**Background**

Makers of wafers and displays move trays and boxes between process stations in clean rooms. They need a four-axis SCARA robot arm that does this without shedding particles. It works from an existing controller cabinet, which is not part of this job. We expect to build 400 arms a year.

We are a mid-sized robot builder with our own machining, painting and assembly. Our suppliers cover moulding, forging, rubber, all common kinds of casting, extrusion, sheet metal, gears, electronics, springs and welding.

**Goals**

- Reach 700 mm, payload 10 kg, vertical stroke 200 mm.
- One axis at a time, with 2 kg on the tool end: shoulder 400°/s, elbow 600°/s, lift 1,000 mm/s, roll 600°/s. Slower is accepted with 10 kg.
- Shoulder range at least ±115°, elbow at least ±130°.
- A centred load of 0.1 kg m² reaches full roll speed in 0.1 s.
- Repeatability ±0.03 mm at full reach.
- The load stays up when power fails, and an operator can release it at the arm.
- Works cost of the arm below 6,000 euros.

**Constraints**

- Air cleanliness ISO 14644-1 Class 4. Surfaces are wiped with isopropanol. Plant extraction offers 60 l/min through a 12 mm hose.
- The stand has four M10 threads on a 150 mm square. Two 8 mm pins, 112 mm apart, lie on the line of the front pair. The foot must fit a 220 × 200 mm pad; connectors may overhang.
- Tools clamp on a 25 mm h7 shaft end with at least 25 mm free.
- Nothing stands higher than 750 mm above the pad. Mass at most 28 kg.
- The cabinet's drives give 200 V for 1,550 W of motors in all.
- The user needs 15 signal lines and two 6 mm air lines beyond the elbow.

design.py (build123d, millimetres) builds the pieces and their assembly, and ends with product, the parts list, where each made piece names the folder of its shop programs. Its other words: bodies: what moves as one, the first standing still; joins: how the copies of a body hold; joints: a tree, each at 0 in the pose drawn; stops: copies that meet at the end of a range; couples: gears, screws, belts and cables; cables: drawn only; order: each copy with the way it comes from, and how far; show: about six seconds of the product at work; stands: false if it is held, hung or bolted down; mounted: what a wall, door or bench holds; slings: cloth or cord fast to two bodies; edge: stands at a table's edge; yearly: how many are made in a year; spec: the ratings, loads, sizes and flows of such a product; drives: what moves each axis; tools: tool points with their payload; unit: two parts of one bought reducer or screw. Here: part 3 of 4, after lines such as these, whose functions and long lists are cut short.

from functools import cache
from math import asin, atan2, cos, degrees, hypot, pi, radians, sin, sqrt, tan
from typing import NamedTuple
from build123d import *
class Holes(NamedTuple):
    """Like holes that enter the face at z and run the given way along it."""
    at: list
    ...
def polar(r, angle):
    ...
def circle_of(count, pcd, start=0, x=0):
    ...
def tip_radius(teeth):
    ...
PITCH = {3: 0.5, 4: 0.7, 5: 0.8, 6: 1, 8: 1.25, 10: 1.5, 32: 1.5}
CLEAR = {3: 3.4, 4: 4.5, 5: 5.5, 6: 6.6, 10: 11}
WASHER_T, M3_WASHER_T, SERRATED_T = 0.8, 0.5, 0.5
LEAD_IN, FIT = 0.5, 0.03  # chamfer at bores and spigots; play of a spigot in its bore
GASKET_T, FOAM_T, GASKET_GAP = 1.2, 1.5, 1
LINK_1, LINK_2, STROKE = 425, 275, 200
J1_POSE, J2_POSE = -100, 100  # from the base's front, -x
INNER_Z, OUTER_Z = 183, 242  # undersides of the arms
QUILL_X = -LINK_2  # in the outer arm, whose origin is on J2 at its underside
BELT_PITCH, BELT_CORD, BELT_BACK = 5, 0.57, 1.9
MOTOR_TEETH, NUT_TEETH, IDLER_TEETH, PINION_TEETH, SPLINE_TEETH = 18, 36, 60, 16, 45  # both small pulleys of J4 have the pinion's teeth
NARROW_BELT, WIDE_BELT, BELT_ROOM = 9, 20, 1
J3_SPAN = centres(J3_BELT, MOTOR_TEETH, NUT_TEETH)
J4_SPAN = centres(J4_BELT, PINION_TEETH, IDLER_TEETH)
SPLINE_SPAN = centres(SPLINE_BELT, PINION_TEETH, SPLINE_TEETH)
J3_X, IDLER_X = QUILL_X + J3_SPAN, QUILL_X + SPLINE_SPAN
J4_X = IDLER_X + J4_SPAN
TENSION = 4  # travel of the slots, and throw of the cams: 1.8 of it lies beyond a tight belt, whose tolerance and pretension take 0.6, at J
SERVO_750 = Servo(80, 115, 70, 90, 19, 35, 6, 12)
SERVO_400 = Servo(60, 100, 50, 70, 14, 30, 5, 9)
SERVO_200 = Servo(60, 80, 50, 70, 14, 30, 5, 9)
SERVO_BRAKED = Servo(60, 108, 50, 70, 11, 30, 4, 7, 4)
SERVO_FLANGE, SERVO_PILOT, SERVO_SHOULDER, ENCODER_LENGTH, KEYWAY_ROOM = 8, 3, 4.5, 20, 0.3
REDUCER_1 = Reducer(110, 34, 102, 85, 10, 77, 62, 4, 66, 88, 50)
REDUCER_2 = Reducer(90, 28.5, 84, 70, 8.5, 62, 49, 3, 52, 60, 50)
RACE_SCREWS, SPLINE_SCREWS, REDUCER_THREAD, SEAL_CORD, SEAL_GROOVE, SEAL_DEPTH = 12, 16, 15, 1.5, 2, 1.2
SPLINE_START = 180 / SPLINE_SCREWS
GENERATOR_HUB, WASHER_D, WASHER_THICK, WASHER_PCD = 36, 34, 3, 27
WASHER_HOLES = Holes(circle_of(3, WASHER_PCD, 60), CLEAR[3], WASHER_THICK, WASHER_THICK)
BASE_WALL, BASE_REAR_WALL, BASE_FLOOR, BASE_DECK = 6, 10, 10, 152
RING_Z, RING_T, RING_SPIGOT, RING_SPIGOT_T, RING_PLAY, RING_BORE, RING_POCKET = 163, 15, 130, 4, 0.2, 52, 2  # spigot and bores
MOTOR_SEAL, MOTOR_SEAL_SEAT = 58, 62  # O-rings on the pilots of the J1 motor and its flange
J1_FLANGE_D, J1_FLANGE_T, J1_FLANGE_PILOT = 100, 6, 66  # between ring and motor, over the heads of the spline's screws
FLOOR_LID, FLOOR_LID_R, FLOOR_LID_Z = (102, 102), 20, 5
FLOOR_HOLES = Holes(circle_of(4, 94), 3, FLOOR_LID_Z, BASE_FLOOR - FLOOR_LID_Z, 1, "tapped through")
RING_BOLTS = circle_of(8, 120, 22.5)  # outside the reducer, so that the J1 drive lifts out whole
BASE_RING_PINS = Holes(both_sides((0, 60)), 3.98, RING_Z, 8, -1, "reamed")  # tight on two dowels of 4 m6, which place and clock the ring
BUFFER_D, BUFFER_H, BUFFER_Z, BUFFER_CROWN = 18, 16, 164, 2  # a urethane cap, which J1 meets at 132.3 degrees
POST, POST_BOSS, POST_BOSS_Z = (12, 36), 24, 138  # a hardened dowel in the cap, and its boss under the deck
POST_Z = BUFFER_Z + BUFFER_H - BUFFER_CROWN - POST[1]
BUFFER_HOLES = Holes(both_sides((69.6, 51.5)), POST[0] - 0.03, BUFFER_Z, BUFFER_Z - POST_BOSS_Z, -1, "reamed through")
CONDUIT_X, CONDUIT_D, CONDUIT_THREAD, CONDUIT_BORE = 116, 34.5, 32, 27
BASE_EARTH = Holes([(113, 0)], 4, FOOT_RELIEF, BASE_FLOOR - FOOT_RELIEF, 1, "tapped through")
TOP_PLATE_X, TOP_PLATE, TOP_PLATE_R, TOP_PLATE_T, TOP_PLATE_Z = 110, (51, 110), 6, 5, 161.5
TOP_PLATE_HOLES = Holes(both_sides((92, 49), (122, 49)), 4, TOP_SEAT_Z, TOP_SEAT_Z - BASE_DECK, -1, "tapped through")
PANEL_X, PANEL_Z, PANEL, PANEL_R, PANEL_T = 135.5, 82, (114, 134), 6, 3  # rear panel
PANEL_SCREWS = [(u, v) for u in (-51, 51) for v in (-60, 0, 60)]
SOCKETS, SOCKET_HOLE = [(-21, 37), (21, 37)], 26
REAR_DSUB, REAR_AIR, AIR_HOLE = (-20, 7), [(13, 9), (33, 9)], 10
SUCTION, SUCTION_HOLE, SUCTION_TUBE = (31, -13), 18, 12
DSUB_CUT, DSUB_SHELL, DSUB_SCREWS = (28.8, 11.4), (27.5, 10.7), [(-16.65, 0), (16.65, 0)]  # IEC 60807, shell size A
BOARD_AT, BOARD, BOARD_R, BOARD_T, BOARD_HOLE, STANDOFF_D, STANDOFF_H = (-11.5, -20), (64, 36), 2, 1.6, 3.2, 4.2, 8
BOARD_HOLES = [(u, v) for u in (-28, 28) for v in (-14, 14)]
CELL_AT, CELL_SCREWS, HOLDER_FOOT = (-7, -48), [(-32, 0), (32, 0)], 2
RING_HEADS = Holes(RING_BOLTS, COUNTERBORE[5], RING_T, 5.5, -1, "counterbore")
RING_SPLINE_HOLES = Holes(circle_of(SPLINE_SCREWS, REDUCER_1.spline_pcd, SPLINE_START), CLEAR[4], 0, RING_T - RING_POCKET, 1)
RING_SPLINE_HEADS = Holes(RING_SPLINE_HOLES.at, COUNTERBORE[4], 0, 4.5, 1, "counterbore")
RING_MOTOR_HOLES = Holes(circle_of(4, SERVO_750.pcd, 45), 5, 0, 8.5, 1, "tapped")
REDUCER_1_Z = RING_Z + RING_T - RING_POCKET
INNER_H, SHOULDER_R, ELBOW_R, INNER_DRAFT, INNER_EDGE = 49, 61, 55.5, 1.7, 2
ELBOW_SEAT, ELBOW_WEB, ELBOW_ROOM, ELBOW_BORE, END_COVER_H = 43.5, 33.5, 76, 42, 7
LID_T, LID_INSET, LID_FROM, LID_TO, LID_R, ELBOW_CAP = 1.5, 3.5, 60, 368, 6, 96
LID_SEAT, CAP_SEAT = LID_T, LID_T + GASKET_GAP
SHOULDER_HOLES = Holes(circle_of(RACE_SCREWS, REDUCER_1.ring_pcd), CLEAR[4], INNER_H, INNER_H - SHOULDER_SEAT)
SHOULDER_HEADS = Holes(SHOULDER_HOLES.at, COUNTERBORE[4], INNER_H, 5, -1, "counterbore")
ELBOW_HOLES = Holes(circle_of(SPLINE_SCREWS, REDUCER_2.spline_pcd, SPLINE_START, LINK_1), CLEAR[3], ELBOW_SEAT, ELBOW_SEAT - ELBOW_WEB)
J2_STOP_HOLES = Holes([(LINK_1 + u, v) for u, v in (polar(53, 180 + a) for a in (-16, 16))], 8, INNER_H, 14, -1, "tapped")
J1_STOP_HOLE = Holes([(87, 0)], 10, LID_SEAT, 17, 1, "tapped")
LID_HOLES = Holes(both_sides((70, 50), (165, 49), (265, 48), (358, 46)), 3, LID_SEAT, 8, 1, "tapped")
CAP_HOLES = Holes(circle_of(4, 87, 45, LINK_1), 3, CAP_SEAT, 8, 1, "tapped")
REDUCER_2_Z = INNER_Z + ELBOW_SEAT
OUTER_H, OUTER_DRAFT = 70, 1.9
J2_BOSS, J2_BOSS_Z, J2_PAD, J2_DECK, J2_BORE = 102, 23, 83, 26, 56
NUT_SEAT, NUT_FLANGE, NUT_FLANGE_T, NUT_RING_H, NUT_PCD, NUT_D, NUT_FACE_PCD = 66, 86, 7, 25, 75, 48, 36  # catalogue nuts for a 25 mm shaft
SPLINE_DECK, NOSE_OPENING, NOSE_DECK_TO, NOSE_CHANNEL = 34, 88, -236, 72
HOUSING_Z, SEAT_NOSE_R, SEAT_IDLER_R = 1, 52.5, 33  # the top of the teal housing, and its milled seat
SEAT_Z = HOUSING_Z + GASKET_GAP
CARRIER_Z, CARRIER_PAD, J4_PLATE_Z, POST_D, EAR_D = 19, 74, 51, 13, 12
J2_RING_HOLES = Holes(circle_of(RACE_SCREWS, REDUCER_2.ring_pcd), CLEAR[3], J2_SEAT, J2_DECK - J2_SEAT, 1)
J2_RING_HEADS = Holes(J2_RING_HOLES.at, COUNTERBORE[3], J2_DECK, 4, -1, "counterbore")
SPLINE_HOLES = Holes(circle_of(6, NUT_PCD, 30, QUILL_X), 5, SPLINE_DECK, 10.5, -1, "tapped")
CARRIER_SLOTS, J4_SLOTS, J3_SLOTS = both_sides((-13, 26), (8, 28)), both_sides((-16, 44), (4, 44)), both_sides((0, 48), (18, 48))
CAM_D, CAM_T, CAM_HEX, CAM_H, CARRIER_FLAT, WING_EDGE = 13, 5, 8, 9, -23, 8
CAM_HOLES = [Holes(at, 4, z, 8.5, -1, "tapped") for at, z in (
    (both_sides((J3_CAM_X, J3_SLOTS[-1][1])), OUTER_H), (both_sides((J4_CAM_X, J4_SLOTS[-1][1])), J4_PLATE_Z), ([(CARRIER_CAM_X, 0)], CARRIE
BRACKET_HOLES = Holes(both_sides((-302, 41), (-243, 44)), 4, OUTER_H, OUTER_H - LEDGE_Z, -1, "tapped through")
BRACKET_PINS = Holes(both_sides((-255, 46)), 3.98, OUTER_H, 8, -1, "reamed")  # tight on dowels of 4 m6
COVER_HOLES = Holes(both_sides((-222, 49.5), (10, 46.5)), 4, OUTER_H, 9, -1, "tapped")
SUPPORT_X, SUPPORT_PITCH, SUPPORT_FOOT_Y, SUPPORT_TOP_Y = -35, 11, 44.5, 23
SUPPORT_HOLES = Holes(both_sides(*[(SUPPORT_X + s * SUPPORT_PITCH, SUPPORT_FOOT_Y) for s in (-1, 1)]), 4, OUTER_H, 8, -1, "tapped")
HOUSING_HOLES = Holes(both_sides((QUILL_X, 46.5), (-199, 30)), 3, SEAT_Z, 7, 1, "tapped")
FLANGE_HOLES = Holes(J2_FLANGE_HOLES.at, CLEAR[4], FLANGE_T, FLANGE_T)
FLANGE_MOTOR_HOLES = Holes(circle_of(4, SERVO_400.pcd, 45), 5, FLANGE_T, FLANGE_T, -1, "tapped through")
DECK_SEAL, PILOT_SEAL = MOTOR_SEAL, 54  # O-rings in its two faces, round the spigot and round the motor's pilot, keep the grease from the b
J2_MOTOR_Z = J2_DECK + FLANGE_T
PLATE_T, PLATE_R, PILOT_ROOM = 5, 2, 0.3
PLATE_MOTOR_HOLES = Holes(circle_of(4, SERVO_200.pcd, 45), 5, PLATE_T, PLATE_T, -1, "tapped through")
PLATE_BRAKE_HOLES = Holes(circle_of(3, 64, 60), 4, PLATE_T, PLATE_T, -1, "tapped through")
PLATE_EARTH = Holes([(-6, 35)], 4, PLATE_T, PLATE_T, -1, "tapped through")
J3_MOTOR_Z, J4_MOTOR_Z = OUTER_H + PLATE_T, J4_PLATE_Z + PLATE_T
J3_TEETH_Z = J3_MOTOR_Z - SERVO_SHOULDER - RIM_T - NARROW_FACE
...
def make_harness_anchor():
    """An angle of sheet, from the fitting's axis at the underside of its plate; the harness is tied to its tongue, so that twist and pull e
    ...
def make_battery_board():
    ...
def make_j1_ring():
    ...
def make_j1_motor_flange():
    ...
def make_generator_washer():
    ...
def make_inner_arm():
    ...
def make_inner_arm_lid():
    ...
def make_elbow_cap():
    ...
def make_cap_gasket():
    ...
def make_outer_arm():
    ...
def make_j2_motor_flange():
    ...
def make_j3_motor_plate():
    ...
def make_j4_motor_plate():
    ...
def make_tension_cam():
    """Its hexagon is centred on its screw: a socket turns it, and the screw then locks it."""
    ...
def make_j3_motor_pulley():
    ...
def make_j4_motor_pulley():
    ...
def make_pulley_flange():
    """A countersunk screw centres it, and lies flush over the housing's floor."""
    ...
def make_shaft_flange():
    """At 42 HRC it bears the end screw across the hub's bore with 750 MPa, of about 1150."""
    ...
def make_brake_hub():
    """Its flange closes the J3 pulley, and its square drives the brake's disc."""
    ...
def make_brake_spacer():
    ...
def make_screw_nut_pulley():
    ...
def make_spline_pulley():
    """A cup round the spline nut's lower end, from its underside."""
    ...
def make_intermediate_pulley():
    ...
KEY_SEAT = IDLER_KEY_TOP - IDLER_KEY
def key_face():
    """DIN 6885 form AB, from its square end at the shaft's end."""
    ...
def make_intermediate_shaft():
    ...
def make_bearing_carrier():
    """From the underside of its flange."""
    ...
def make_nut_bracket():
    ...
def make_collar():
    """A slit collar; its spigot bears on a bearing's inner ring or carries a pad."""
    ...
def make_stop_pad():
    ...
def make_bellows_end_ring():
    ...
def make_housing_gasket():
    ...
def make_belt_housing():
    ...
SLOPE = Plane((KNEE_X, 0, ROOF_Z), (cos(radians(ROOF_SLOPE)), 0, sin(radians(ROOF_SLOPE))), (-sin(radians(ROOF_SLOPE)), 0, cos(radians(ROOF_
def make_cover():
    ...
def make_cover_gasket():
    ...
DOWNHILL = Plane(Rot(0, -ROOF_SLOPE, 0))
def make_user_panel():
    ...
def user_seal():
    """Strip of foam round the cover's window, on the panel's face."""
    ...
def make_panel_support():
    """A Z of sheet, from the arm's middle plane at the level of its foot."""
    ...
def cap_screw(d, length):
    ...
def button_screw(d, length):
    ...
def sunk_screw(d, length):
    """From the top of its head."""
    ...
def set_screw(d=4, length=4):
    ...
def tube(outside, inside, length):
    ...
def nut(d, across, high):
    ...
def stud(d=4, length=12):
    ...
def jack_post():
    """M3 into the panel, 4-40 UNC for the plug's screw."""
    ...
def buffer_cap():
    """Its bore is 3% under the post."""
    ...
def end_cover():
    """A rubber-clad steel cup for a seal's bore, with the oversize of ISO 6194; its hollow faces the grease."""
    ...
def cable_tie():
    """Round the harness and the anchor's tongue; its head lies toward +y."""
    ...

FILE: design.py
def motor_tie():
    """Round the J3 motor and the brake's lead, which lies toward -y; its head lies toward +y."""
    half = SERVO_200.frame / 2
    with BuildSketch() as loop:
        add(servo_waist(SERVO_200))
        side = loop.edges().sort_by(Axis.Y)[0].length / 2
        Polygon((-side, -half), (-1, -half - BRAKE_LEAD), (1, -half - BRAKE_LEAD), (side, -half), align=None)
    with BuildSketch() as band:
        offset(loop.sketch, TIE_T)
        add(loop.sketch, mode=Mode.SUBTRACT)
    with BuildPart() as tie:
        pad(band.sketch, -TIE_W / 2, TIE_W / 2)
        block(-3, 3, half + TIE_T / 2, half + 5.5, -TIE_W / 2, TIE_W / 2)
    return tie.part


def grommet():
    """From the underside of its plate."""
    r, neck, lip, top = BRAKE_LEAD / 2, GROMMET_HOLE / 2, GROMMET_D / 2, PLATE_T + GROMMET_LIP
    with BuildPart() as ring:
        turned(broken([(r, -GROMMET_LIP), (lip, -GROMMET_LIP, 1), (lip, 0), (neck, 0), (neck, PLATE_T), (lip, PLATE_T), (lip, top, 1), (r, top)]))
    return ring.part


def dowel(d=4, length=16):
    with BuildPart() as pin:
        turned(broken([(0, 0), (d / 2, 0, d / 10), (d / 2, length, d / 10), (0, length)]))
    return pin.part


def o_ring(d):
    with BuildPart() as ring:
        Torus((d + SEAL_CORD) / 2, SEAL_CORD / 2)
    return ring.part


def bearing_rings(inside, outside, width):
    race = inside + 0.32 * (outside - inside)
    return tube(race, inside, width), tube(outside, race + 0.1, width)


def circlip(groove, thickness, back, lugs=0, way=1):
    """In the groove of a shaft (1) or a bore (-1), with its gap toward +x."""
    r = groove / 2
    with BuildPart() as clip:
        add(tube(*sorted((groove, groove + 2 * way * back), reverse=True), thickness))
        if lugs:
            eyes = [polar(r + way * (lugs - 2), side * degrees(4 / r)) for side in (-1, 1)]
            disc(4, 0, thickness, eyes)
            bore(2, 0, thickness, eyes)
        block(0, groove, -1, 1, 0, thickness, Mode.SUBTRACT)
    return clip.part


def parallel_key():
    with BuildPart() as key:
        pad(key_face(), 0, IDLER_KEY)
    return key.part


def servo_plug(servo, side):
    """Where the power (-1) or encoder (1) lead enters, on the motor's rear."""
    return servo.frame / 2 - 7, side * 9, -servo.length


def servo_waist(servo):
    with BuildSketch() as waist:
        Rectangle(servo.frame, servo.frame)
        Rectangle(servo.pcd - 11, servo.pcd - 11, rotation=45, mode=Mode.INTERSECT)
    return waist.sketch


def servo_case(servo):
    """From its flange, the shaft along +z."""
    half, stator = servo.frame / 2, ENCODER_LENGTH - servo.length
    with BuildPart() as case:
        pad(box_face((servo.frame, servo.frame), 8), -SERVO_FLANGE, 0)
        pad(servo_waist(servo), stator, -SERVO_FLANGE)
        disc(servo.pilot - FIT, 0, SERVO_PILOT)
        disc(0.65 * servo.frame, -servo.length, stator)
        for side in (-1, 1):
            x, y, z = servo_plug(servo, side)
            block(x - 7, x + 7, y - 7, y + 7, z, stator)
        bore(CLEAR[5], -SERVO_FLANGE, 0, circle_of(4, servo.pcd, 45))
        bore(servo.shaft + 3.1, 6 - servo.length, SERVO_PILOT)
        bore(half + 1, stator + 8, -12)
    return case.part

def servo_rotor(servo):
    with BuildPart() as rotor:
        disc(servo.shaft + 3, 6.1 - servo.length, SERVO_SHOULDER)
        disc(servo.frame / 2, ENCODER_LENGTH - servo.length + 8.1, -12.1)
        turned(broken([(0, 0), ((servo.shaft - FIT / 2) / 2, 0), ((servo.shaft - FIT / 2) / 2, servo.shaft_length, LEAD_IN), (0, servo.shaft_length)]))
        block(0, servo.key_top, -servo.key / 2, servo.key / 2, SERVO_SHOULDER + 1, servo.shaft_length - 1)
        bore(servo.end_screw, servo.shaft_length - 14, servo.shaft_length)
    return rotor.part


def spline_threads(unit):
    return Holes(circle_of(SPLINE_SCREWS, unit.spline_pcd, SPLINE_START), unit.screw, 0, REDUCER_THREAD, 1)


def race_threads(unit):
    return Holes(circle_of(RACE_SCREWS, unit.ring_pcd), unit.screw, unit.height, REDUCER_THREAD, -1)


def circular_spline(unit):
    """With the crossed roller bearing's inner race."""
    teeth, r, top = unit.cup / 2 + 0.45, (unit.spline - FIT) / 2, unit.height - 3.1
    vee = (unit.spline_height + top) / 2
    with BuildPart() as spline:
        turned(broken([(teeth, 0), (r, 0, 0.3), (r, vee - 2), (r + 2, vee), (r, vee + 2), (r, top), (teeth + 1, top), (teeth + 1, unit.spline_height), (teeth, unit.spline_height)]))
        seal_groove(unit.lower_seal, 0, 1)
        drill(spline_threads(unit))
    return spline.part


def flexspline(unit):
    """With the bearing's outer race."""
    cup, r, top, outside = unit.cup / 2, unit.spline / 2 + 0.05, unit.height - 3, (unit.outside - FIT) / 2
    vee, foot = (unit.spline_height + top - 0.1) / 2, unit.spline_height + LEAD_IN
    with BuildPart() as spline:
        turned(broken([(cup, 1), (cup + 0.4, 1), (cup + 0.4, top), (r, top), (r, vee + 2), (r + 2, vee), (r, vee - 2), (r, foot), (outside, foot, LEAD_IN), (outside, unit.height, LEAD_IN), (cup, unit.height)]))
        seal_groove(unit.upper_seal, unit.height, -1)
        drill(race_threads(unit))
    return spline.part


J1_SHAFT_END = RING_Z - J1_FLANGE_T + SERVO_750.shaft_length - REDUCER_1_Z
J2_SHAFT_END = OUTER_Z + J2_MOTOR_Z - SERVO_400.shaft_length - REDUCER_2_Z
GENERATOR_THREADS = [Holes(WASHER_HOLES.at, 3, z, 9, way) for z, way in ((J1_SHAFT_END, -1), (J2_SHAFT_END, 1))]


def wave_generator(unit, servo, threads):
    hub = sorted((threads.z, threads.z + 21 * threads.way))
    with BuildPart() as generator:
        disc(unit.cup - 0.1, 1, unit.spline_height)
        disc(GENERATOR_HUB, *hub)
        if threads.way > 0:
            disc(GENERATOR_HUB + 6, 1, threads.z + 4)
            bore(GENERATOR_HUB, 0, threads.z)
        bore(servo.shaft, min(0, hub[0]), hub[1])
        keyway(servo.key, servo.key_top + KEYWAY_ROOM, min(0, hub[0]), hub[1])
        drill(threads)
    return generator.part


def belt(r0, r1, span, width):
    """Its back, lying on the tips of two pulleys."""
    # Its teeth, which fill the pulleys' grooves, are left off
    with BuildPart() as loop:
        pad(hull_face(0, r0 + BELT_BACK, span, r1 + BELT_BACK), 0, width)
        pocket(hull_face(0, r0, span, r1), 0, width)
    return loop.part


BRAKE_DISC = (44, -9, -6)  # across, from z, to z


def brake_body():
    """From the top of its three ears."""
    across, z0, z1 = BRAKE_DISC
    with BuildPart() as brake:
        disc(BRAKE_D, -BRAKE_H, 0)
        for x, y in PLATE_BRAKE_HOLES.at:
            pad(slot_face(SPACER_D + 1, 10, [(x * 27 / 32, y * 27 / 32)], degrees(atan2(y, x))), -BRAKE_EAR_T, 0)
        bore(CLEAR[4], -BRAKE_EAR_T, 0, PLATE_BRAKE_HOLES.at)
        bore(HUB_ROUND + 2, -BRAKE_H, 0)
        bore(across + 1, z0 - 0.05, z1 + 0.05)
    return brake.part


def brake_disc():
    across, z0, z1 = BRAKE_DISC
    with BuildPart() as friction:
        disc(across, z0, z1)
        pocket(box_face((HUB_SQUARE + 0.06, HUB_SQUARE + 0.06), 2), z0, z1)
    return friction.part


NUT_RACE = 54


def nut_ring():
    """The flanged outer ring of a nut's two-row bearing, from the face that bears."""
    foot, r = NUT_FLANGE_T - NUT_RING_H, (NUT_SEAT - FIT) / 2
    with BuildPart() as ring:
        turned(broken([(NUT_D / 2 + 0.05, foot), (r, foot, LEAD_IN), (r, 0), (NUT_FLANGE / 2, 0), (NUT_FLANGE / 2, NUT_FLANGE_T, LEAD_IN), (NUT_D / 2 + 0.05, NUT_FLANGE_T)]))
        bore(NUT_RACE + 0.1, foot + 3.95, NUT_FLANGE_T - 3.95)
        bore(CLEAR[5], 0, NUT_FLANGE_T, BRACKET_NUT_HOLES.at)
    return ring.part


NUT_THREADS = Holes(NUT_PULLEY_HOLES.at, 4, 0, 8, 1)


def rotary_nut(length, flange_z, balls):
    """From the face that takes the pulley."""
    with BuildPart() as body:
        turned(broken([(QUILL_D / 2 + 0.04, 0), ((NUT_D - FIT) / 2, 0, 0.3), ((NUT_D - FIT) / 2, length - 8), (NUT_D / 2 - 3, length - 8), (NUT_D / 2 - 3, length, 1), (QUILL_D / 2 + 0.04, length)]))
        turned([(NUT_D / 2 - 1, z) for z in (flange_z + NUT_FLANGE_T - 4, flange_z + NUT_FLANGE_T - NUT_RING_H + 4)] + [(NUT_RACE / 2, z) for z in (flange_z + NUT_FLANGE_T - NUT_RING_H + 4, flange_z + NUT_FLANGE_T - 4)])
        if balls:
            disc(2 * TRACK_R - 0.06, 8, length - 8, [polar(QUILL_D / 2 + 0.2, a) for a in TRACK_AT])
        drill(NUT_THREADS)
    return body.part


def quill_shaft():
    """A hollow ball screw spline shaft, from its tool end."""
    r = QUILL_D / 2 + 0.4
    turn = Helix(QUILL_LEAD, QUILL_LEAD, r)
    groove = sweep(Plane((r, 0, 0), (1, 0, 0), (0, -1, 0)) * Circle(1.9), turn, is_frenet=True)
    seat = END_LIP + QUILL_BEARING[2]
    clips = ((LOWER_END_Z + seat, 1, QUILL_CLIP), (UPPER_END_Z - seat, -1, QUILL_CLIP), (LOWER_STOP_Z, -1, STOP_CLIP), (UPPER_STOP_Z, 1, STOP_CLIP))
    with BuildPart() as shaft:
        turned(broken([(QUILL_BORE / 2, 0, LEAD_IN), ((QUILL_D - FIT / 3) / 2, 0, LEAD_IN), ((QUILL_D - FIT / 3) / 2, QUILL_LENGTH, LEAD_IN), (QUILL_BORE / 2, QUILL_LENGTH, LEAD_IN)]))
        for first in (0, 1):
            add([Pos(0, 0, HELIX_FROM + k * QUILL_LEAD) * Rot(0, 0, 30) * groove for k in range(first, HELIX_TURNS, 2)], mode=Mode.SUBTRACT)
        bore(2 * TRACK_R, 0, HELIX_FROM + HELIX_TURNS * QUILL_LEAD + 5, [polar(QUILL_D / 2 + 0.2, a) for a in TRACK_AT])
        block(-QUILL_D, TOOL_FLAT_DEPTH - QUILL_D / 2, -QUILL_D, QUILL_D, TOOL_FLAT_Z, TOOL_FLAT_Z + TOOL_FLAT, Mode.SUBTRACT)
        for z, way, (root, thickness, *_) in clips:
            z0, z1 = z - QUILL_Z, z - QUILL_Z + way * (thickness + 0.1)
            turned([(r, z0), (r, z1), (root / 2, z1), (root / 2, z0)], Mode.SUBTRACT)
    return shaft.part


def bellows(length, crest, lower, upper, hanging):
    """Folds of film between two cuffs, of the diameters that they go on; from its lower end. It gives the part that stays on the arm, and the cuff that travels with the quill."""
    first, last = CUFF_H + 1.5, length - CUFF_H - 1.5
    pitch = (last - first) / (FOLDS - 1)
    outside, inside = [], []
    for k in range(FOLDS):
        z = first + k * pitch
        outside += [(crest, z - FILM), (crest, z + FILM), (FOLD_ROOT + FILM, z + pitch / 2)]
        inside += [(crest - FILM, z), (FOLD_ROOT, z + pitch / 2 - FILM), (FOLD_ROOT, z + pitch / 2 + FILM)]
    a, b = lower / 2, upper / 2
    outside = [(a + CUFF_T, 0), (a + CUFF_T, CUFF_H), *outside[:-1], (b + CUFF_T, length - CUFF_H), (b + CUFF_T, length)]
    inside = [(a - CUFF_GRIP, 0), (a - CUFF_GRIP, CUFF_H + FILM), *inside[:-2], (b - CUFF_GRIP, length - CUFF_H - FILM), (b - CUFF_GRIP, length)]
    with BuildPart() as boot:
        turned(outside + inside[::-1])
    seam = Plane.XY.offset(CUFF_H) if hanging else Plane.XY.offset(length - CUFF_H).reverse()
    return split(boot.part, seam, Keep.TOP), split(boot.part, seam, Keep.BOTTOM)


def hose_clamp(d):
    """A worm-drive clamp, DIN 3017, its housing toward -x."""
    r = d / 2 + BAND_T
    with BuildPart() as clamp:
        disc(2 * r, 0, BAND_W)
        pad(box_face((10, 17), 2, -r - 3.5, 1), 0, BAND_W)
        with Locations(Pos(-r - 4.3, -7.5, BAND_W / 2) * Rot(90, 0, 0)):
            Cylinder(4, 2.4)
        extrude(outline(circle_of(6, 8), Plane((-r - 4.3, -7.5, BAND_W / 2), (1, 0, 0), (0, -1, 0))), 5.5)
        bore(d, 0, BAND_W)
    return clamp.part


def latch_windows(plane, z):
    """Six windows."""
    for turn in range(0, 360, 60):
        with Locations(plane.location * Rot(0, 0, turn) * Pos(FITTING_D / 2, 0, z)):
            Box(4, 9, 6, mode=Mode.SUBTRACT)
            with Locations((0, 3.5, 0)):
                Box(8, 2, 6, mode=Mode.SUBTRACT)


def swivel_collar(top, across=0):
    """The fixed half of a swivel, M32 x 1.5, with or without a hexagon; its cap, with a seam and the notches of its catches, shuts in the half that turns."""
    r, seam, (z0, z1) = FITTING_COLLAR / 2, top - 4, STEM_Z
    with BuildPart() as collar:
        turned(broken([(0, -FITTING_TAIL), (CONDUIT_THREAD / 2, -FITTING_TAIL, LEAD_IN), (CONDUIT_THREAD / 2, 0), (r, 0), (r, top, 1), (0, top)]))
        if across:
            pad(outline(circle_of(6, across / cos(pi / 6), 30)), 0, z0)
        bore(CONDUIT_BORE, -FITTING_TAIL, top)
        lead_in(CONDUIT_BORE, -FITTING_TAIL, 1)
        bore(STEM_D + 2 * STEM_PLAY, z1, top)
        bore(STEM_FLANGE + 2 * STEM_PLAY, z0 - STEM_PLAY, z1 + STEM_PLAY)
        turned([(r - 0.5, seam), (r, seam), (r, seam - 0.5), (r - 0.5, seam - 0.5)], Mode.SUBTRACT)
        with Locations((0, 0, seam + 0.5)), PolarLocations(r, 4, 45):
            Box(2, 6, 2, mode=Mode.SUBTRACT)
    return collar.part


def swivel_stem(top):
    """The profile of the half that turns, from its bore up to the bead over a collar that ends at top."""
    (z0, z1), foot, bead = STEM_Z, top + 2 * STEM_PLAY, FITTING_D / 2 - 0.5
    return [(CONDUIT_BORE / 2, z0), (STEM_FLANGE / 2, z0), (STEM_FLANGE / 2, z1), (STEM_D / 2, z1), (STEM_D / 2, foot), (bead, foot), (bead, foot + FITTING_BEAD / 2)]


def spanner_flats(turns, z0, z1):
    for turn in turns:
        with Locations(Rot(0, 0, turn)):
            block(FITTING_FLATS / 2, FITTING_D, -FITTING_D / 2, FITTING_D / 2, z0, z1, Mode.SUBTRACT)


def conduit_socket():
    """The half of the straight swivel that turns, for corrugated conduit of 34.5; the flared ring at its mouth lets the latches go."""
    r, lip, mouth, floor = FITTING_D / 2, FITTING_LIP / 2, CONDUIT_D / 2 + 0.1, FITTING_H - FITTING_SOCKET
    with BuildPart() as socket:
        turned(swivel_stem(FITTING_FOOT) + [
            (FITTING_NECK / 2, FITTING_FOOT + FITTING_BEAD), (r, FITTING_H - 5), (mouth + 1, FITTING_H - 5), (mouth + 1, FITTING_H - 4), (lip, FITTING_H - 1.5), (lip, FITTING_H - 1),
            (r - 1, FITTING_H), (mouth, FITTING_H), (mouth, floor), (CONDUIT_BORE / 2, floor)])
        spanner_flats(range(0, 360, 60), FITTING_FOOT + 2 * FITTING_BEAD, floor - 10)
        latch_windows(Plane.XY, FITTING_H - 15)
    return socket.part


SWIVEL_KNEE = Vector(0, 0, SWIVEL_H + SWIVEL_RISE)
SWIVEL_WAY = Vector(sin(radians(SWIVEL_BEND)), 0, cos(radians(SWIVEL_BEND)))


def swivel_elbow():
    """It leans toward +x."""
    bend, mouth = 24, Plane(SWIVEL_KNEE + SWIVEL_WAY * SWIVEL_LEG, (0, 1, 0), SWIVEL_WAY)
    cut = bend * tan(radians(SWIVEL_BEND / 2))
    start, r, lip, inside = SWIVEL_KNEE.Z - cut, STEM_FLANGE / 2, ELBOW_MOUTH / 2, CONDUIT_D / 2 + 0.1
    socket = broken([
        (CONDUIT_BORE / 2, cut - SWIVEL_LEG), (r, cut - SWIVEL_LEG), (lip, -3, 0.5), (lip - 1.5, -3), (lip - 1.5, -2.5), (lip - 0.5, -2.5), (lip - 0.5, 0, 1.5),
        (inside, 0), (inside, -ELBOW_SOCKET), (CONDUIT_BORE / 2, -ELBOW_SOCKET)])
    with BuildPart() as elbow:
        turned(swivel_stem(SWIVEL_H) + [(r, SWIVEL_H + FITTING_BEAD), (r, start), (CONDUIT_BORE / 2, start)])
        revolve(elbow.faces().sort_by(Axis.Z)[-1], Axis((bend, 0, start), (0, 1, 0)), SWIVEL_BEND)
        spanner_flats((-60, 60), SWIVEL_H + FITTING_BEAD, 2 * SWIVEL_KNEE.Z)
        revolve(outline(socket, Plane.XZ).moved(mouth.location), Axis(mouth.origin, mouth.z_dir))
        latch_windows(mouth, -12)
    return elbow.part


TAIL = 11  # of lamp, button and unions, behind the panel's face


def lamp():
    with BuildPart() as body:
        with Locations((0, 0, 8)):
            Sphere(12.5, arc_size1=0, align=(Align.CENTER, Align.CENTER, Align.MIN))
        disc(25, 0, 8)
        disc(LAMP_HOLE, -TAIL, 0)
    return body.part


def push_button():
    with BuildPart() as body:
        turned(broken([(0, -TAIL), (3.5, -TAIL), (3.5, 0), (5.5, 0), (5.5, 8, LEAD_IN), (3, 8), (3, 12, LEAD_IN), (0, 12)]))
    return body.part


def air_fitting(hose=6, thread=AIR_HOLE):
    """A push-in bulkhead union."""
    r = hose / 2
    with BuildPart() as body:
        hexagon(thread + 2, 0, 10)
        turned([(0, -TAIL), (thread / 2, -TAIL), (thread / 2, 0), (r + 1.5, 10), (r + 1.5, 11.5), (r + 3, 11.5), (r + 3, 13), (0, 13)])
        bore(hose, -TAIL, 13)
    return body.part


def round_socket(pins, earth=False):
    """The protective earth's contact, in its middle, is longer, and makes first."""
    with BuildPart() as body:
        turned(broken([(0, -10), (SOCKET_HOLE / 2, -10), (SOCKET_HOLE / 2, 0), (16, 0), (16, 3, LEAD_IN), (12, 3), (12, 17, LEAD_IN), (10, 17), (10, 6), (0, 6)]))
        disc(1.5, 6, 14, circle_of(pins - 6, 15) + circle_of(6, 7))
        if earth:
            disc(2, 6, 16)
        block(9, 10.5, -1, 1, 6, 16)
    return body.part


def capped_dsub():
    with BuildPart() as body:
        pad(box_face((39.2, 12.5), 1.5), 0, 1)
        pad(box_face((27, 11), 2.5), 1, 13)
        pad(box_face(DSUB_SHELL, 2), -9, 0)
        bore(CLEAR[3], 0, 1, DSUB_SCREWS)
    return body.part


CELL_D, CELL_L, CELL_Z = 14.3, 50.3, 8.7


def cell_holder():
    with BuildPart() as holder:
        pad(box_face((72, 8), 3), 0, HOLDER_FOOT)
        block(-27, 27, -8.5, 8.5, 0, CELL_Z + 3)
        with Locations(Pos(0, 0, CELL_Z) * Rot(0, 90, 0)):
            Cylinder(CELL_D / 2, CELL_L, mode=Mode.SUBTRACT)
        bore(CLEAR[3], 0, HOLDER_FOOT, CELL_SCREWS)
    return holder.part


def cell():
    with BuildPart() as body:
        turned(broken([(0, 0), (CELL_D / 2, 0, 0.4), (CELL_D / 2, CELL_L - 1.2, 0.4), (2.55, CELL_L - 1.2), (2.55, CELL_L), (0, CELL_L)]))
    return body.part


# Places
OVER = Rot(180, 0, 0)
INNER = Pos(0, 0, INNER_Z) * Rot(0, 0, 180 + J1_POSE)
OUTER = Pos(*polar(LINK_1, 180 + J1_POSE), OUTER_Z) * Rot(0, 0, J1_POSE + J2_POSE)
RING, J1_MOTOR = Pos(0, 0, RING_Z), Pos(0, 0, RING_Z - J1_FLANGE_T)
SHOULDER, ELBOW = Pos(0, 0, REDUCER_1_Z), INNER * Pos(LINK_1, 0, ELBOW_SEAT)
SHOULDER_OUT, ELBOW_OUT = INNER * Pos(0, 0, REDUCER_1_Z - INNER_Z), OUTER * Pos(0, 0, REDUCER_2_Z - OUTER_Z)
J2_MOTOR, J3_MOTOR, J4_MOTOR = (OUTER * Pos(x, 0, z) * OVER for x, z in ((0, J2_MOTOR_Z), (J3_X, J3_MOTOR_Z), (J4_X, J4_MOTOR_Z)))
J1_WASHER, J2_WASHER = SHOULDER * Pos(0, 0, J1_SHAFT_END), ELBOW_OUT * Pos(0, 0, J2_SHAFT_END) * OVER
QUILL, IDLER, J3_AXIS, J4_AXIS = (OUTER * Pos(x, 0, 0) for x in (QUILL_X, IDLER_X, J3_X, J4_X))
BRAKE_HUB = J3_AXIS * Pos(0, 0, J3_TEETH_Z) * OVER
NUT_PULLEY_Z = J3_TEETH_Z - LEAD_IN
LOWER_CUFF_Z, UPPER_CUFF_Z = LOWER_END_Z + END_RIM_T, UPPER_END_Z - END_RIM_T
ENDS = [QUILL * Pos(0, 0, LOWER_END_Z), QUILL * Pos(0, 0, UPPER_END_Z) * OVER]
STOPS = [QUILL * Pos(0, 0, LOWER_STOP_Z), QUILL * Pos(0, 0, UPPER_STOP_Z) * OVER]
COLLARS = STOPS + [end * Pos(0, 0, END_LIP - CLAMP_H - CLAMP_SPIGOT_H) for end in ENDS]
REAR = Plane.YZ.location * Pos(0, PANEL_Z, PANEL_X + GASKET_GAP)
REAR_FACE = REAR * Pos(0, 0, PANEL_T)
BOARD_PLACE = REAR_FACE * Pos(*BOARD_AT, -STANDOFF_H) * OVER
HOLDER = REAR * Pos(*CELL_AT) * OVER
TOP, TOP_FACE, USER = OUTER * Pos(0, 0, USER_Z - USER_T), OUTER * Pos(0, 0, USER_Z), OUTER * Pos(USER_KNEE, 0, USER_Z)
SLOPE_FACE = USER * DOWNHILL.location
DSUBS = [REAR_FACE * Pos(*REAR_DSUB), SLOPE_FACE * Pos(-DSUB_DOWN, 0) * Rot(0, 0, 90)]
FITTING = Pos(CONDUIT_X, 0, TOP_PLATE_Z + TOP_PLATE_T)
SUPPORTS = [OUTER * Pos(SUPPORT_X, 0, OUTER_H) * Rot(0, 0, turn) for turn in (0, 180)]


def swivel_turn(j1, j2):
    """How the conduit's elbow turns in the outer arm to face the base, at these angles of J1 and J2."""
    elbow = Pos(*polar(LINK_1, 180 + j1)) * Rot(0, 0, j1 + j2) * Pos(ELBOW_X, 0)
    base = (elbow.inverse() * FITTING).position
    return degrees(atan2(base.Y, base.X))


def socket_turn(j1, j2):
    """How the conduit's socket turns on the base to face that elbow."""
    return (j1 + j2 + swivel_turn(j1, j2) + 180) % 360


SWIVEL = TOP_FACE * Pos(ELBOW_X, 0) * Rot(0, 0, swivel_turn(J1_POSE, J2_POSE))
BASE_SWIVEL = FITTING * Rot(0, 0, socket_turn(J1_POSE, J2_POSE))
CAMS = [OUTER * Pos(x, y, holes.z) * Rot(0, 0, 180 * (y > 0)) for holes in CAM_HOLES for x, y in holes.at]  # their screws' axes
ANCHORS = [Pos(CONDUIT_X, 0, TOP_PLATE_Z), TOP * Pos(ELBOW_X, 0)]
EARTHS = [Pos(*BASE_EARTH.at[0], BASE_FLOOR), J4_AXIS * Pos(*PLATE_EARTH.at[0], J4_MOTOR_Z), TOP * Pos(*USER_EARTH) * OVER]  # base, outer arm, user panel
STUDS = [REAR * Pos(*place) * OVER for place in REAR_STUDS.at]


def each(frame, at, z, piece, way=1):
    """Copies at these places of a frame, upright (1) or upside down (-1)."""
    return [frame * Pos(x, y, z) * (Location() if way > 0 else OVER) * piece for x, y in at]


def sunk(heads):
    return heads.z + heads.way * heads.depth


if __name__ == "__main__":
    world, centre = Location(), [(0, 0)]
    washer, flange, collar, end_ring, support = make_generator_washer(), make_pulley_flange(), make_collar(), make_bellows_end_ring(), make_panel_support()
    cam, anchor, stop_pad, plain_washer, serrated = make_tension_cam(), make_harness_anchor(), make_stop_pad(), tube(9, 4.3, WASHER_T), tube(8, 4.3, SERRATED_T)
    ring, air, air_nut, dsub, tie, post = nut_ring(), air_fitting(), nut(AIR_HOLE, 13, 3), capped_dsub(), cable_tie(), jack_post()
    idler_inner, idler_outer = bearing_rings(*IDLER_BEARING)
    quill_inner, quill_outer = bearing_rings(*QUILL_BEARING)
    quill_clip, stop_clip, ring_clip = circlip(*QUILL_CLIP), circlip(*STOP_CLIP), circlip(*RING_CLIP, way=-1)
    cuff_clamp, grub, long_tie, flange_screw = hose_clamp(END_D + 2 * (CUFF_T - SQUEEZE)), set_screw(), motor_tie(), sunk_screw(4, 10)
    pinions = [J4_AXIS * Pos(0, 0, J4_TEETH_Z) * OVER, IDLER * Pos(0, 0, SPLINE_TEETH_Z) * OVER]
    squeezed = (GASKET_GAP + GASKET_T) / 2
    lower_folds, lower_cuff = bellows(NECK_Z + CUFF_H - LOWER_CUFF_Z, LOWER_FOLD_R, END_D, NECK_D, True)
    upper_folds, upper_cuff = bellows(UPPER_CUFF_Z - TURRET_Z, UPPER_FOLD_R, TURRET_D, END_D, False)
    assembly = Compound(children=[
        world * make_base(),  # Base-1
        Pos(0, 0, FLOOR_LID_Z - squeezed) * make_floor_gasket(),  # Floor gasket-1
        Pos(0, 0, FLOOR_LID_Z - GASKET_GAP - LID_T) * make_floor_lid(),  # Floor lid-1
        *each(world, FLOOR_HOLES.at, FLOOR_LID_Z - GASKET_GAP - LID_T, button_screw(3, 8), -1),  # Floor lid screw
        *each(world, BUFFER_HOLES.at, BUFFER_Z, buffer_cap()),  # J1 buffer
        *each(world, BUFFER_HOLES.at, POST_Z, dowel(*POST)),  # Buffer post
        Pos(TOP_PLATE_X, 0, TOP_PLATE_Z - squeezed) * make_plate_gasket(),  # Plate gasket-1
        Pos(TOP_PLATE_X, 0, TOP_PLATE_Z) * make_conduit_plate(),  # Conduit plate-1
        *each(world, TOP_PLATE_HOLES.at, TOP_PLATE_Z + TOP_PLATE_T, button_screw(4, 12)),  # Conduit plate screw
        FITTING * swivel_collar(FITTING_FOOT, FITTING_COLLAR + 1),  # Conduit fitting-1
        BASE_SWIVEL * conduit_socket(),  # Conduit socket-1
        *[place * anchor for place in ANCHORS],  # Harness anchor
        *[screw for place in ANCHORS for screw in each(place, ANCHOR_SCREWS, -SUPPORT_T, button_screw(3, 6), -1)],  # Anchor screw
        *[place * Pos(0, 0, z) * tie for place in ANCHORS for z in TIE_Z],  # Cable tie
        *[place * serrated for place in EARTHS + STUDS],  # Serrated washer
        EARTHS[0] * Pos(0, 0, SERRATED_T) * cap_screw(4, 8),  # Base earth screw-1
        REAR * Pos(0, 0, -squeezed) * make_panel_gasket(),  # Panel gasket-1
        REAR * make_rear_panel(),  # Rear panel-1
        *each(REAR_FACE, PANEL_SCREWS, 0, button_screw(4, 10)),  # Rear panel screw
        REAR_FACE * Pos(*SOCKETS[0]) * round_socket(20, earth=True),  # Power socket-1
        REAR_FACE * Pos(*SOCKETS[1]) * round_socket(16),  # Signal socket-1
        *each(REAR, SOCKETS, 0, nut(SOCKET_HOLE, 30, 4), -1),  # Socket nut
        *[place * dsub for place in DSUBS],  # User socket
        *[copy for place in DSUBS for copy in each(place, DSUB_SCREWS, 1, post)],  # Jack post
        *each(REAR_FACE, REAR_AIR, 0, air) + each(TOP_FACE, USER_AIR, 0, air),  # Air fitting
        *each(REAR, REAR_AIR, 0, air_nut, -1) + each(TOP, USER_AIR, 0, air_nut, -1),  # Air fitting nut
        REAR_FACE * Pos(*SUCTION) * air_fitting(SUCTION_TUBE, SUCTION_HOLE),  # Suction fitting-1
        REAR * Pos(*SUCTION) * OVER * nut(SUCTION_HOLE, 21, 4),  # Suction fitting nut-1
        *[place * Pos(0, 0, -PANEL_T) * stud() for place in STUDS],  # Earth stud
        *[place * Pos(0, 0, SERRATED_T) * nut(4, 7, 3.2) for place in STUDS],  # Earth nut
        *each(REAR_FACE, REAR_CLINCH.at, 0, tube(STANDOFF_D, 3, STANDOFF_H), -1),  # Standoff
        BOARD_PLACE * make_battery_board(),  # Battery board-1
        *each(BOARD_PLACE, BOARD_HOLES, BOARD_T, button_screw(3, 6)),  # Board screw
        HOLDER * cell_holder(),  # Cell holder-1
        *each(HOLDER, CELL_SCREWS, HOLDER_FOOT, button_screw(3, 5)),  # Holder screw
        HOLDER * Pos(-CELL_L / 2, 0, CELL_Z) * Rot(0, 90, 0) * cell(),  # Encoder cell-1

        RING * make_j1_ring(),  # J1 ring-1
        *each(RING, BASE_RING_PINS.at, -BASE_RING_PINS.depth, dowel()),  # Ring dowel
        *each(RING, RING_BOLTS, sunk(RING_HEADS), cap_screw(5, 20)),  # J1 ring screw
        J1_MOTOR * make_j1_motor_flange(),  # J1 motor flange-1
        J1_MOTOR * servo_case(SERVO_750),  # J1 motor-1
        J1_MOTOR * servo_rotor(SERVO_750),  # J1 rotor-1
        *[place * Pos(0, 0, SERVO_PILOT + SEAL_DEPTH / 2) * o_ring(MOTOR_SEAL) for place in (RING, J1_MOTOR)],  # J1 motor seal
        *each(J1_MOTOR, RING_MOTOR_HOLES.at, -SERVO_FLANGE, cap_screw(5, 20), -1),  # J1 motor screw
        SHOULDER * circular_spline(REDUCER_1),  # J1 circular spline-1
        SHOULDER_OUT * flexspline(REDUCER_1),  # J1 flexspline-1
        SHOULDER * wave_generator(REDUCER_1, SERVO_750, GENERATOR_THREADS[0]),  # J1 wave generator-1
        SHOULDER * Pos(0, 0, SEAL_DEPTH / 2) * o_ring(REDUCER_1.lower_seal),  # J1 lower seal-1
        SHOULDER * Pos(0, 0, REDUCER_1.height - SEAL_DEPTH / 2) * o_ring(REDUCER_1.upper_seal),  # J1 upper seal-1
        *each(RING, RING_SPLINE_HOLES.at, sunk(RING_SPLINE_HEADS), cap_screw(4, 20), -1),  # J1 spline screw
        *[place * washer for place in (J1_WASHER, J2_WASHER)],  # Generator washer
        *[place * Pos(0, 0, WASHER_THICK) * cap_screw(5, 14) for place in (J1_WASHER, J2_WASHER)],  # Generator centre screw
        *[screw for place in (J1_WASHER, J2_WASHER) for screw in each(place, WASHER_HOLES.at, WASHER_THICK, cap_screw(3, 10))],  # Generator screw

        INNER * make_inner_arm(),  # Inner arm-1
        *each(INNER, SHOULDER_HOLES.at, sunk(SHOULDER_HEADS), cap_screw(4, 30)),  # Shoulder screw
        INNER * make_inner_arm_lid(),  # Inner arm lid-1
        *each(INNER, LID_HOLES.at, 0, button_screw(3, 8), -1),  # Lid screw
        *each(INNER, J1_STOP_HOLE.at, 0, cap_screw(10, 16), -1),  # J1 stop screw
        *each(INNER, J2_STOP_HOLES.at, INNER_H, cap_screw(8, 12)),  # J2 stop screw

        INNER * Pos(LINK_1, 0, (LID_T + CAP_SEAT - GASKET_T) / 2) * make_cap_gasket(),  # Cap gasket-1
        INNER * Pos(LINK_1, 0, ELBOW_WEB) * end_cover(),  # End cover seal-1
        INNER * Pos(LINK_1, 0) * make_elbow_cap(),  # Elbow cap-1
        *each(INNER, CAP_HOLES.at, 0, button_screw(3, 8), -1),  # Cap screw
        ELBOW * circular_spline(REDUCER_2),  # J2 circular spline-1
        ELBOW_OUT * flexspline(REDUCER_2),  # J2 flexspline-1
        ELBOW_OUT * wave_generator(REDUCER_2, SERVO_400, GENERATOR_THREADS[1]),  # J2 wave generator-1
        ELBOW * Pos(0, 0, SEAL_DEPTH / 2) * o_ring(REDUCER_2.lower_seal),  # J2 lower seal-1
        ELBOW * Pos(0, 0, REDUCER_2.height - SEAL_DEPTH / 2) * o_ring(REDUCER_2.upper_seal),  # J2 upper seal-1
        *each(INNER, ELBOW_HOLES.at, ELBOW_WEB, cap_screw(3, 20), -1),  # J2 spline screw

        OUTER * make_outer_arm(),  # Outer arm-1
        *each(OUTER, J2_RING_HOLES.at, sunk(J2_RING_HEADS), cap_screw(3, 20)),  # Elbow screw
        OUTER * Pos(0, 0, J2_DECK) * make_j2_motor_flange(),  # J2 motor flange-1
        OUTER * Pos(0, 0, J2_DECK + SEAL_DEPTH / 2) * o_ring(DECK_SEAL),  # J2 flange seal-1
        OUTER * Pos(0, 0, J2_MOTOR_Z - SEAL_DEPTH / 2) * o_ring(PILOT_SEAL),  # J2 motor seal-1
        *each(OUTER, FLANGE_HOLES.at, J2_MOTOR_Z, cap_screw(4, 20)),  # J2 flange screw
        J2_MOTOR * servo_case(SERVO_400),  # J2 motor-1
        J2_MOTOR * servo_rotor(SERVO_400),  # J2 rotor-1
        *each(J2_MOTOR, FLANGE_MOTOR_HOLES.at, -SERVO_FLANGE, cap_screw(5, 16), -1),  # J2 motor screw

        J3_AXIS * Pos(0, 0, OUTER_H) * make_j3_motor_plate(),  # J3 motor plate-1
        J3_MOTOR * servo_case(SERVO_200),  # J3 motor-1
        J3_MOTOR * servo_rotor(SERVO_200),  # J3 rotor-1
        *each(J3_MOTOR, PLATE_MOTOR_HOLES.at, -SERVO_FLANGE, cap_screw(5, 14), -1),  # J3 motor screw
        *each(J3_AXIS, J3_SLOTS, J3_MOTOR_Z, plain_washer) + each(J4_AXIS, J4_SLOTS, J4_MOTOR_Z, plain_washer) + each(IDLER, CARRIER_SLOTS, CARRIER_Z + CARRIER_FLANGE_T, plain_washer),  # Slot washer
        *each(J3_AXIS, J3_SLOTS, J3_MOTOR_Z + WASHER_T, cap_screw(4, 12)),  # J3 plate screw
        *[place * Pos(0, TENSION / 2) * cam for place in CAMS],  # Tension cam
        *[place * Pos(0, 0, CAM_H) * cap_screw(4, 16) for place in CAMS],  # Cam screw
        J3_AXIS * Pos(0, 0, J3_TEETH_Z) * make_j3_motor_pulley(),  # J3 motor pulley-1
        BRAKE_HUB * make_brake_hub(),  # Brake hub-1
        *[BRAKE_HUB * Rot(0, 0, turn) * Pos(HUB_SQUARE / 2, 0, HUB_SET_Z) * Rot(0, 90, 0) * grub for turn in HUB_SET_TURNS],  # Hub set screw
        J3_AXIS * Pos(0, 0, BRAKE_Z) * brake_body(),  # Brake-1
        J3_AXIS * Pos(0, 0, BRAKE_Z) * brake_disc(),  # Brake disc-1
        *each(J3_AXIS, PLATE_BRAKE_HOLES.at, BRAKE_Z, make_brake_spacer()),  # Brake spacer
        *each(J3_AXIS, PLATE_BRAKE_HOLES.at, BRAKE_Z - BRAKE_EAR_T, button_screw(4, 25), -1),  # Brake screw
        J3_AXIS * Pos(0, GROMMET_Y, OUTER_H) * grommet(),  # Grommet-1
        *[J3_AXIS * Pos(0, 0, z) * long_tie for z in BRAKE_TIE_Z],  # Motor tie
        QUILL * Pos(0, 0, J3_TEETH_Z + BELT_ROOM) * belt(tip_radius(NUT_TEETH), tip_radius(MOTOR_TEETH), J3_SPAN, NARROW_BELT),  # J3 belt-1
        QUILL * Pos(0, 0, OUTER_H) * make_nut_bracket(),  # Nut bracket-1
        *each(OUTER, BRACKET_PINS.at, OUTER_H - BRACKET_PINS.depth, dowel()),  # Bracket dowel
        *each(OUTER, BRACKET_HOLES.at, OUTER_H + BRACKET_T, cap_screw(4, 20)),  # Bracket screw
        QUILL * Pos(0, 0, OUTER_H + BRACKET_H) * ring,  # Screw nut bearing-1
        *each(QUILL, BRACKET_NUT_HOLES.at, OUTER_H + BRACKET_H + NUT_FLANGE_T, cap_screw(5, 16)),  # Screw nut flange screw
        QUILL * Pos(0, 0, SCREW_NUT_Z) * rotary_nut(SCREW_NUT_H, OUTER_H + BRACKET_H - SCREW_NUT_Z, False),  # Screw nut-1
        QUILL * Pos(0, 0, NUT_PULLEY_Z) * make_screw_nut_pulley(),  # Screw nut pulley-1
        *each(QUILL, NUT_THREADS.at, NUT_PULLEY_Z + sunk(NUT_PULLEY_HEADS), cap_screw(4, 12), -1),  # Nut pulley screw

        J4_AXIS * Pos(0, 0, J4_PLATE_Z) * make_j4_motor_plate(),  # J4 motor plate-1
        J4_MOTOR * servo_case(SERVO_BRAKED),  # J4 motor-1
        J4_MOTOR * servo_rotor(SERVO_BRAKED),  # J4 rotor-1
        *each(J4_MOTOR, PLATE_MOTOR_HOLES.at, -SERVO_FLANGE, cap_screw(5, 14), -1),  # J4 motor screw
        *[place * Pos(0, 0, SERRATED_T) * button_screw(4, 6) for place in EARTHS[1:]],  # Arm earth screw
        *each(J4_AXIS, J4_SLOTS, J4_MOTOR_Z + WASHER_T, cap_screw(4, 12)),  # J4 plate screw
        J4_AXIS * Pos(0, 0, J4_TEETH_Z) * make_j4_motor_pulley(),  # J4 motor pulley-1
        *[place * flange for place in pinions],  # Pulley flange
        *[place * Pos(0, 0, LOOSE_RIM_T) * flange_screw for place in pinions],  # Pulley screw
        IDLER * Pos(0, 0, J4_TEETH_Z + BELT_ROOM) * belt(tip_radius(IDLER_TEETH), tip_radius(PINION_TEETH), J4_SPAN, NARROW_BELT),  # J4 belt-1
        IDLER * Pos(0, 0, CARRIER_Z) * make_bearing_carrier(),  # Bearing carrier-1
        *each(IDLER, CARRIER_SLOTS, CARRIER_Z + CARRIER_FLANGE_T + WASHER_T, cap_screw(4, 12)),  # Carrier screw
        IDLER * Pos(0, 0, BEARING_Z) * idler_outer,  # Intermediate bearing outer-1
        IDLER * Pos(0, 0, BEARING_Z) * idler_inner,  # Intermediate bearing inner-1
        IDLER * Pos(0, 0, BEARING_TOP) * circlip(*CARRIER_CLIP, way=-1),  # Carrier circlip-1
        IDLER * Pos(0, 0, SPLINE_TEETH_Z) * make_intermediate_shaft(),  # Intermediate shaft-1
        IDLER * Pos(KEY_SEAT, 0, SPLINE_TEETH_Z + SHAFT_LENGTH) * Plane.YZ.location * parallel_key(),  # Key-1
        IDLER * Pos(0, 0, J4_TEETH_Z) * make_intermediate_pulley(),  # Intermediate pulley-1
        IDLER * Pos(0, 0, IDLER_TOP) * make_shaft_flange(),  # Shaft flange-1
        IDLER * Pos(0, 0, IDLER_TOP + END_WASHER_T) * cap_screw(SHAFT_THREAD, 16),  # Shaft screw-1
        QUILL * Pos(0, 0, SPLINE_TEETH_Z + BELT_ROOM) * belt(tip_radius(SPLINE_TEETH), tip_radius(PINION_TEETH), SPLINE_SPAN, WIDE_BELT),  # Spline belt-1
        QUILL * Pos(0, 0, SPLINE_DECK) * ring,  # Spline nut bearing-1
        *each(OUTER, SPLINE_HOLES.at, SPLINE_DECK + NUT_FLANGE_T, cap_screw(5, 16)),  # Spline nut flange screw
        QUILL * Pos(0, 0, SPLINE_NUT_Z) * rotary_nut(SPLINE_NUT_H, SPLINE_DECK - SPLINE_NUT_Z, True),  # Spline nut-1
        QUILL * Pos(0, 0, CUP_Z) * make_spline_pulley(),  # Spline pulley-1
        *each(QUILL, NUT_THREADS.at, CUP_Z + sunk(NUT_PULLEY_HEADS), cap_screw(4, 12), -1),  # Spline pulley screw

        QUILL * Pos(0, 0, QUILL_Z) * quill_shaft(),  # Quill-1
        *[place * collar for place in COLLARS],  # Collar
        *[place * Pos(CLAMP_SCREW_X, -CLAMP_SEAT, CLAMP_H / 2) * Rot(90, 0, 0) * cap_screw(3, 12) for place in COLLARS],  # Collar screw
        *[place * Pos(0, 0, CLAMP_H) * stop_pad for place in STOPS],  # Stop pad
        *[place * end_ring for place in ENDS],  # Bellows end ring
        *[place * Pos(0, 0, END_LIP) * quill_outer for place in ENDS],  # Bellows bearing outer
        *[place * Pos(0, 0, END_LIP) * quill_inner for place in ENDS],  # Bellows bearing inner
        *[place * Pos(0, 0, END_LIP + QUILL_BEARING[2]) * quill_clip for place in ENDS],  # Quill circlip
        *[place * OVER * stop_clip for place in STOPS],  # Stop circlip
        *[place * Pos(0, 0, END_LIP + QUILL_BEARING[2]) * ring_clip for place in ENDS],  # End ring circlip
        QUILL * Pos(0, 0, LOWER_CUFF_Z) * lower_folds,  # Lower bellows-1
        QUILL * Pos(0, 0, LOWER_CUFF_Z) * lower_cuff,  # Lower cuff-1
        QUILL * Pos(0, 0, TURRET_Z) * upper_folds,  # Upper bellows-1
        QUILL * Pos(0, 0, TURRET_Z) * upper_cuff,  # Upper cuff-1
        *[QUILL * Pos(0, 0, z) * cuff_clamp for z in (LOWER_CUFF_Z, UPPER_CUFF_Z - BAND_W, TURRET_Z + BAND_EDGE)],  # Cuff clamp
        QUILL * Pos(0, 0, NECK_Z + CUFF_H - BAND_EDGE - BAND_W) * hose_clamp(NECK_D + 2 * (CUFF_T - SQUEEZE)),  # Neck clamp-1

        OUTER * Pos(0, 0, (HOUSING_Z + SEAT_Z - FOAM_T) / 2) * make_housing_gasket(),  # Housing gasket-1
        OUTER * make_belt_housing(),  # Belt housing-1
        *each(OUTER, HOUSING_HOLES.at, SEAT_Z, tube(*HOUSING_SLEEVE), -1),  # Housing sleeve
        *each(OUTER, HOUSING_HOLES.at, HOUSING_Z - BRIM_T, tube(7, 3.2, M3_WASHER_T), -1),  # Housing washer
        *each(OUTER, HOUSING_HOLES.at, HOUSING_Z - BRIM_T - M3_WASHER_T, button_screw(3, 16), -1),  # Housing screw
        OUTER * Pos(0, 0, (OUTER_H + COVER_Z - FOAM_T) / 2) * make_cover_gasket(),  # Cover gasket-1
        OUTER * make_cover(),  # Cover-1
        *each(OUTER, COVER_HOLES.at, OUTER_H, tube(*COVER_SLEEVE)),  # Cover sleeve
        *each(OUTER, COVER_HOLES.at, COVER_Z + COVER_EAR_T, plain_washer),  # Cover washer
        *each(OUTER, COVER_HOLES.at, COVER_Z + COVER_EAR_T + WASHER_T, cap_screw(4, 12)),  # Cover screw
        *[place * support for place in SUPPORTS],  # Panel support
        *each(OUTER, SUPPORT_HOLES.at, OUTER_H + SUPPORT_T, button_screw(4, 8)),  # Support screw
        USER * make_user_panel(),  # User panel-1
        USER * user_seal(),  # User panel seal-1
        *each(TOP, SUPPORT_SCREWS, -SUPPORT_T, plain_washer, -1),  # User panel washer
        *each(TOP, SUPPORT_SCREWS, -SUPPORT_T - WASHER_T, button_screw(4, 8), -1),  # User panel screw
        *each(OUTER * SLOPE.location, FRONT_SCREWS, 0, button_screw(3, 10)),  # Front screw
        TOP_FACE * Pos(*LAMP_AT) * lamp(),  # Lamp-1
        TOP * Pos(*LAMP_AT) * OVER * nut(LAMP_HOLE, 19, 3),  # Lamp nut-1
        TOP_FACE * Pos(*BUTTON_AT) * push_button(),  # Brake button-1
        TOP * Pos(*BUTTON_AT) * OVER * nut(7, 10, 2),  # Button nut-1
        TOP_FACE * Pos(ELBOW_X, 0) * swivel_collar(SWIVEL_H),  # Swivel base-1
        SWIVEL * swivel_elbow(),  # Swivel elbow-1
    ])


# The product's description
UP, DOWN = [0, 0, 1], [0, 0, -1]
WHITE, BRIGHT, BLACK, ALLOY = "white paint", "stainless steel", "black plastic", "aluminium"
AL, CAST, STAINLESS, MILD = "aluminium 6061-T6", "aluminium A356", "stainless steel 303", "steel DC01"
SHEET_AL, EPDM = "aluminium 5052-H32", "rubber EPDM"


def spot(frame, x=0, y=0, z=0):
    return [round(v, 3) for v in (frame * Pos(x, y, z)).position]


def way(frame, x, y, z):
    return [round(v, 4) for v in ((frame * Pos(x, y, z)).position - frame.position).normalized()]


def some(name, *numbers):
    return [f"{name}-{n}" for n in numbers]


def one(*names):
    return [f"{name}-1" for name in names]


def every(name, count):
    return some(name, *range(1, count + 1))


def threads(*patterns):
    return [{"male": False, "d": h.d, "pitch": PITCH[h.d], "from": [x, y, h.z], "to": [x, y, h.z + h.way * h.depth]} for h in patterns for x, y in h.at]


def fine(d, pitch, z0, z1, male):
    return [{"male": male, "d": d, "pitch": pitch, "from": [0, 0, z0], "to": [0, 0, z1]}]


def bought(name, grams=None, finish=BRIGHT, material="steel C45", **more):
    return {"bought": name, "finish": finish, "material": material, **({"grams": grams} if grams else {}), **more}


def servo_pieces(axis, name, servo, case, rotor):
    centre = Holes([(0, 0)], servo.end_screw, servo.shaft_length, 14)
    return {f"{axis} motor": bought(name, case, "black paint", AL), f"{axis} rotor": bought(name, rotor, threads=threads(centre))}


def reducer_pieces(axis, name, unit, generator, grams):
    parts = zip(("circular spline", "flexspline", "wave generator"), grams, (spline_threads(unit), race_threads(unit), generator))
    return {f"{axis} {part}": bought(name, g, material="alloy steel 42CrMo4", threads=threads(holes)) for part, g, holes in parts}


MADE = {
    "Base": (CAST, WHITE), "Floor lid": (SHEET_AL, ALLOY), "Conduit plate": (SHEET_AL, WHITE),
    "Panel gasket": (EPDM, "black rubber"), "Rear panel": (MILD, WHITE), "Battery board": ("FR4", "green plastic"),
    "J1 ring": (STAINLESS, BRIGHT), "Generator washer": (STAINLESS, BRIGHT),
    "Inner arm": (CAST, WHITE), "Inner arm lid": (SHEET_AL, WHITE), "Cap gasket": ("rubber NBR", "black rubber"), "Elbow cap": (SHEET_AL, WHITE),
    "Outer arm": (CAST, WHITE), "J2 motor flange": (AL, ALLOY), "J3 motor plate": ("mild steel S235", "zinc steel"), "J4 motor plate": ("mild steel S235", "zinc steel"),
    "J3 motor pulley": (AL, ALLOY), "J4 motor pulley": (AL, ALLOY), "Brake hub": (STAINLESS, BRIGHT), "Brake spacer": (AL, ALLOY),
    "Nut bracket": (AL, ALLOY), "Screw nut pulley": (AL, ALLOY), "Pulley flange": (STAINLESS, BRIGHT), "Shaft flange": ("steel C45", "blackened steel"),
    "Bearing carrier": (AL, ALLOY), "Intermediate shaft": ("steel C45", "blackened steel"), "Intermediate pulley": (AL, ALLOY), "Spline pulley": (AL, ALLOY),
    "Collar": (STAINLESS, BRIGHT), "Stop pad": ("rubber NBR", "#d98a1e rubber"), "Bellows end ring": (AL, ALLOY),
    "Belt housing": ("ABS", "#2aa7b0 plastic"), "Cover gasket": ("foam", "grey rubber"), "Cover": ("ABS", "white plastic"),
    "Panel support": (MILD, "zinc steel"), "User panel": (SHEET_AL, WHITE), "Harness anchor": (MILD, "zinc steel"), "J1 motor flange": (AL, ALLOY), "Tension cam": (STAINLESS, BRIGHT),
    "Floor gasket": (EPDM, "black rubber"), "Plate gasket": (EPDM, "black rubber"), "Housing gasket": ("foam", "grey rubber")}
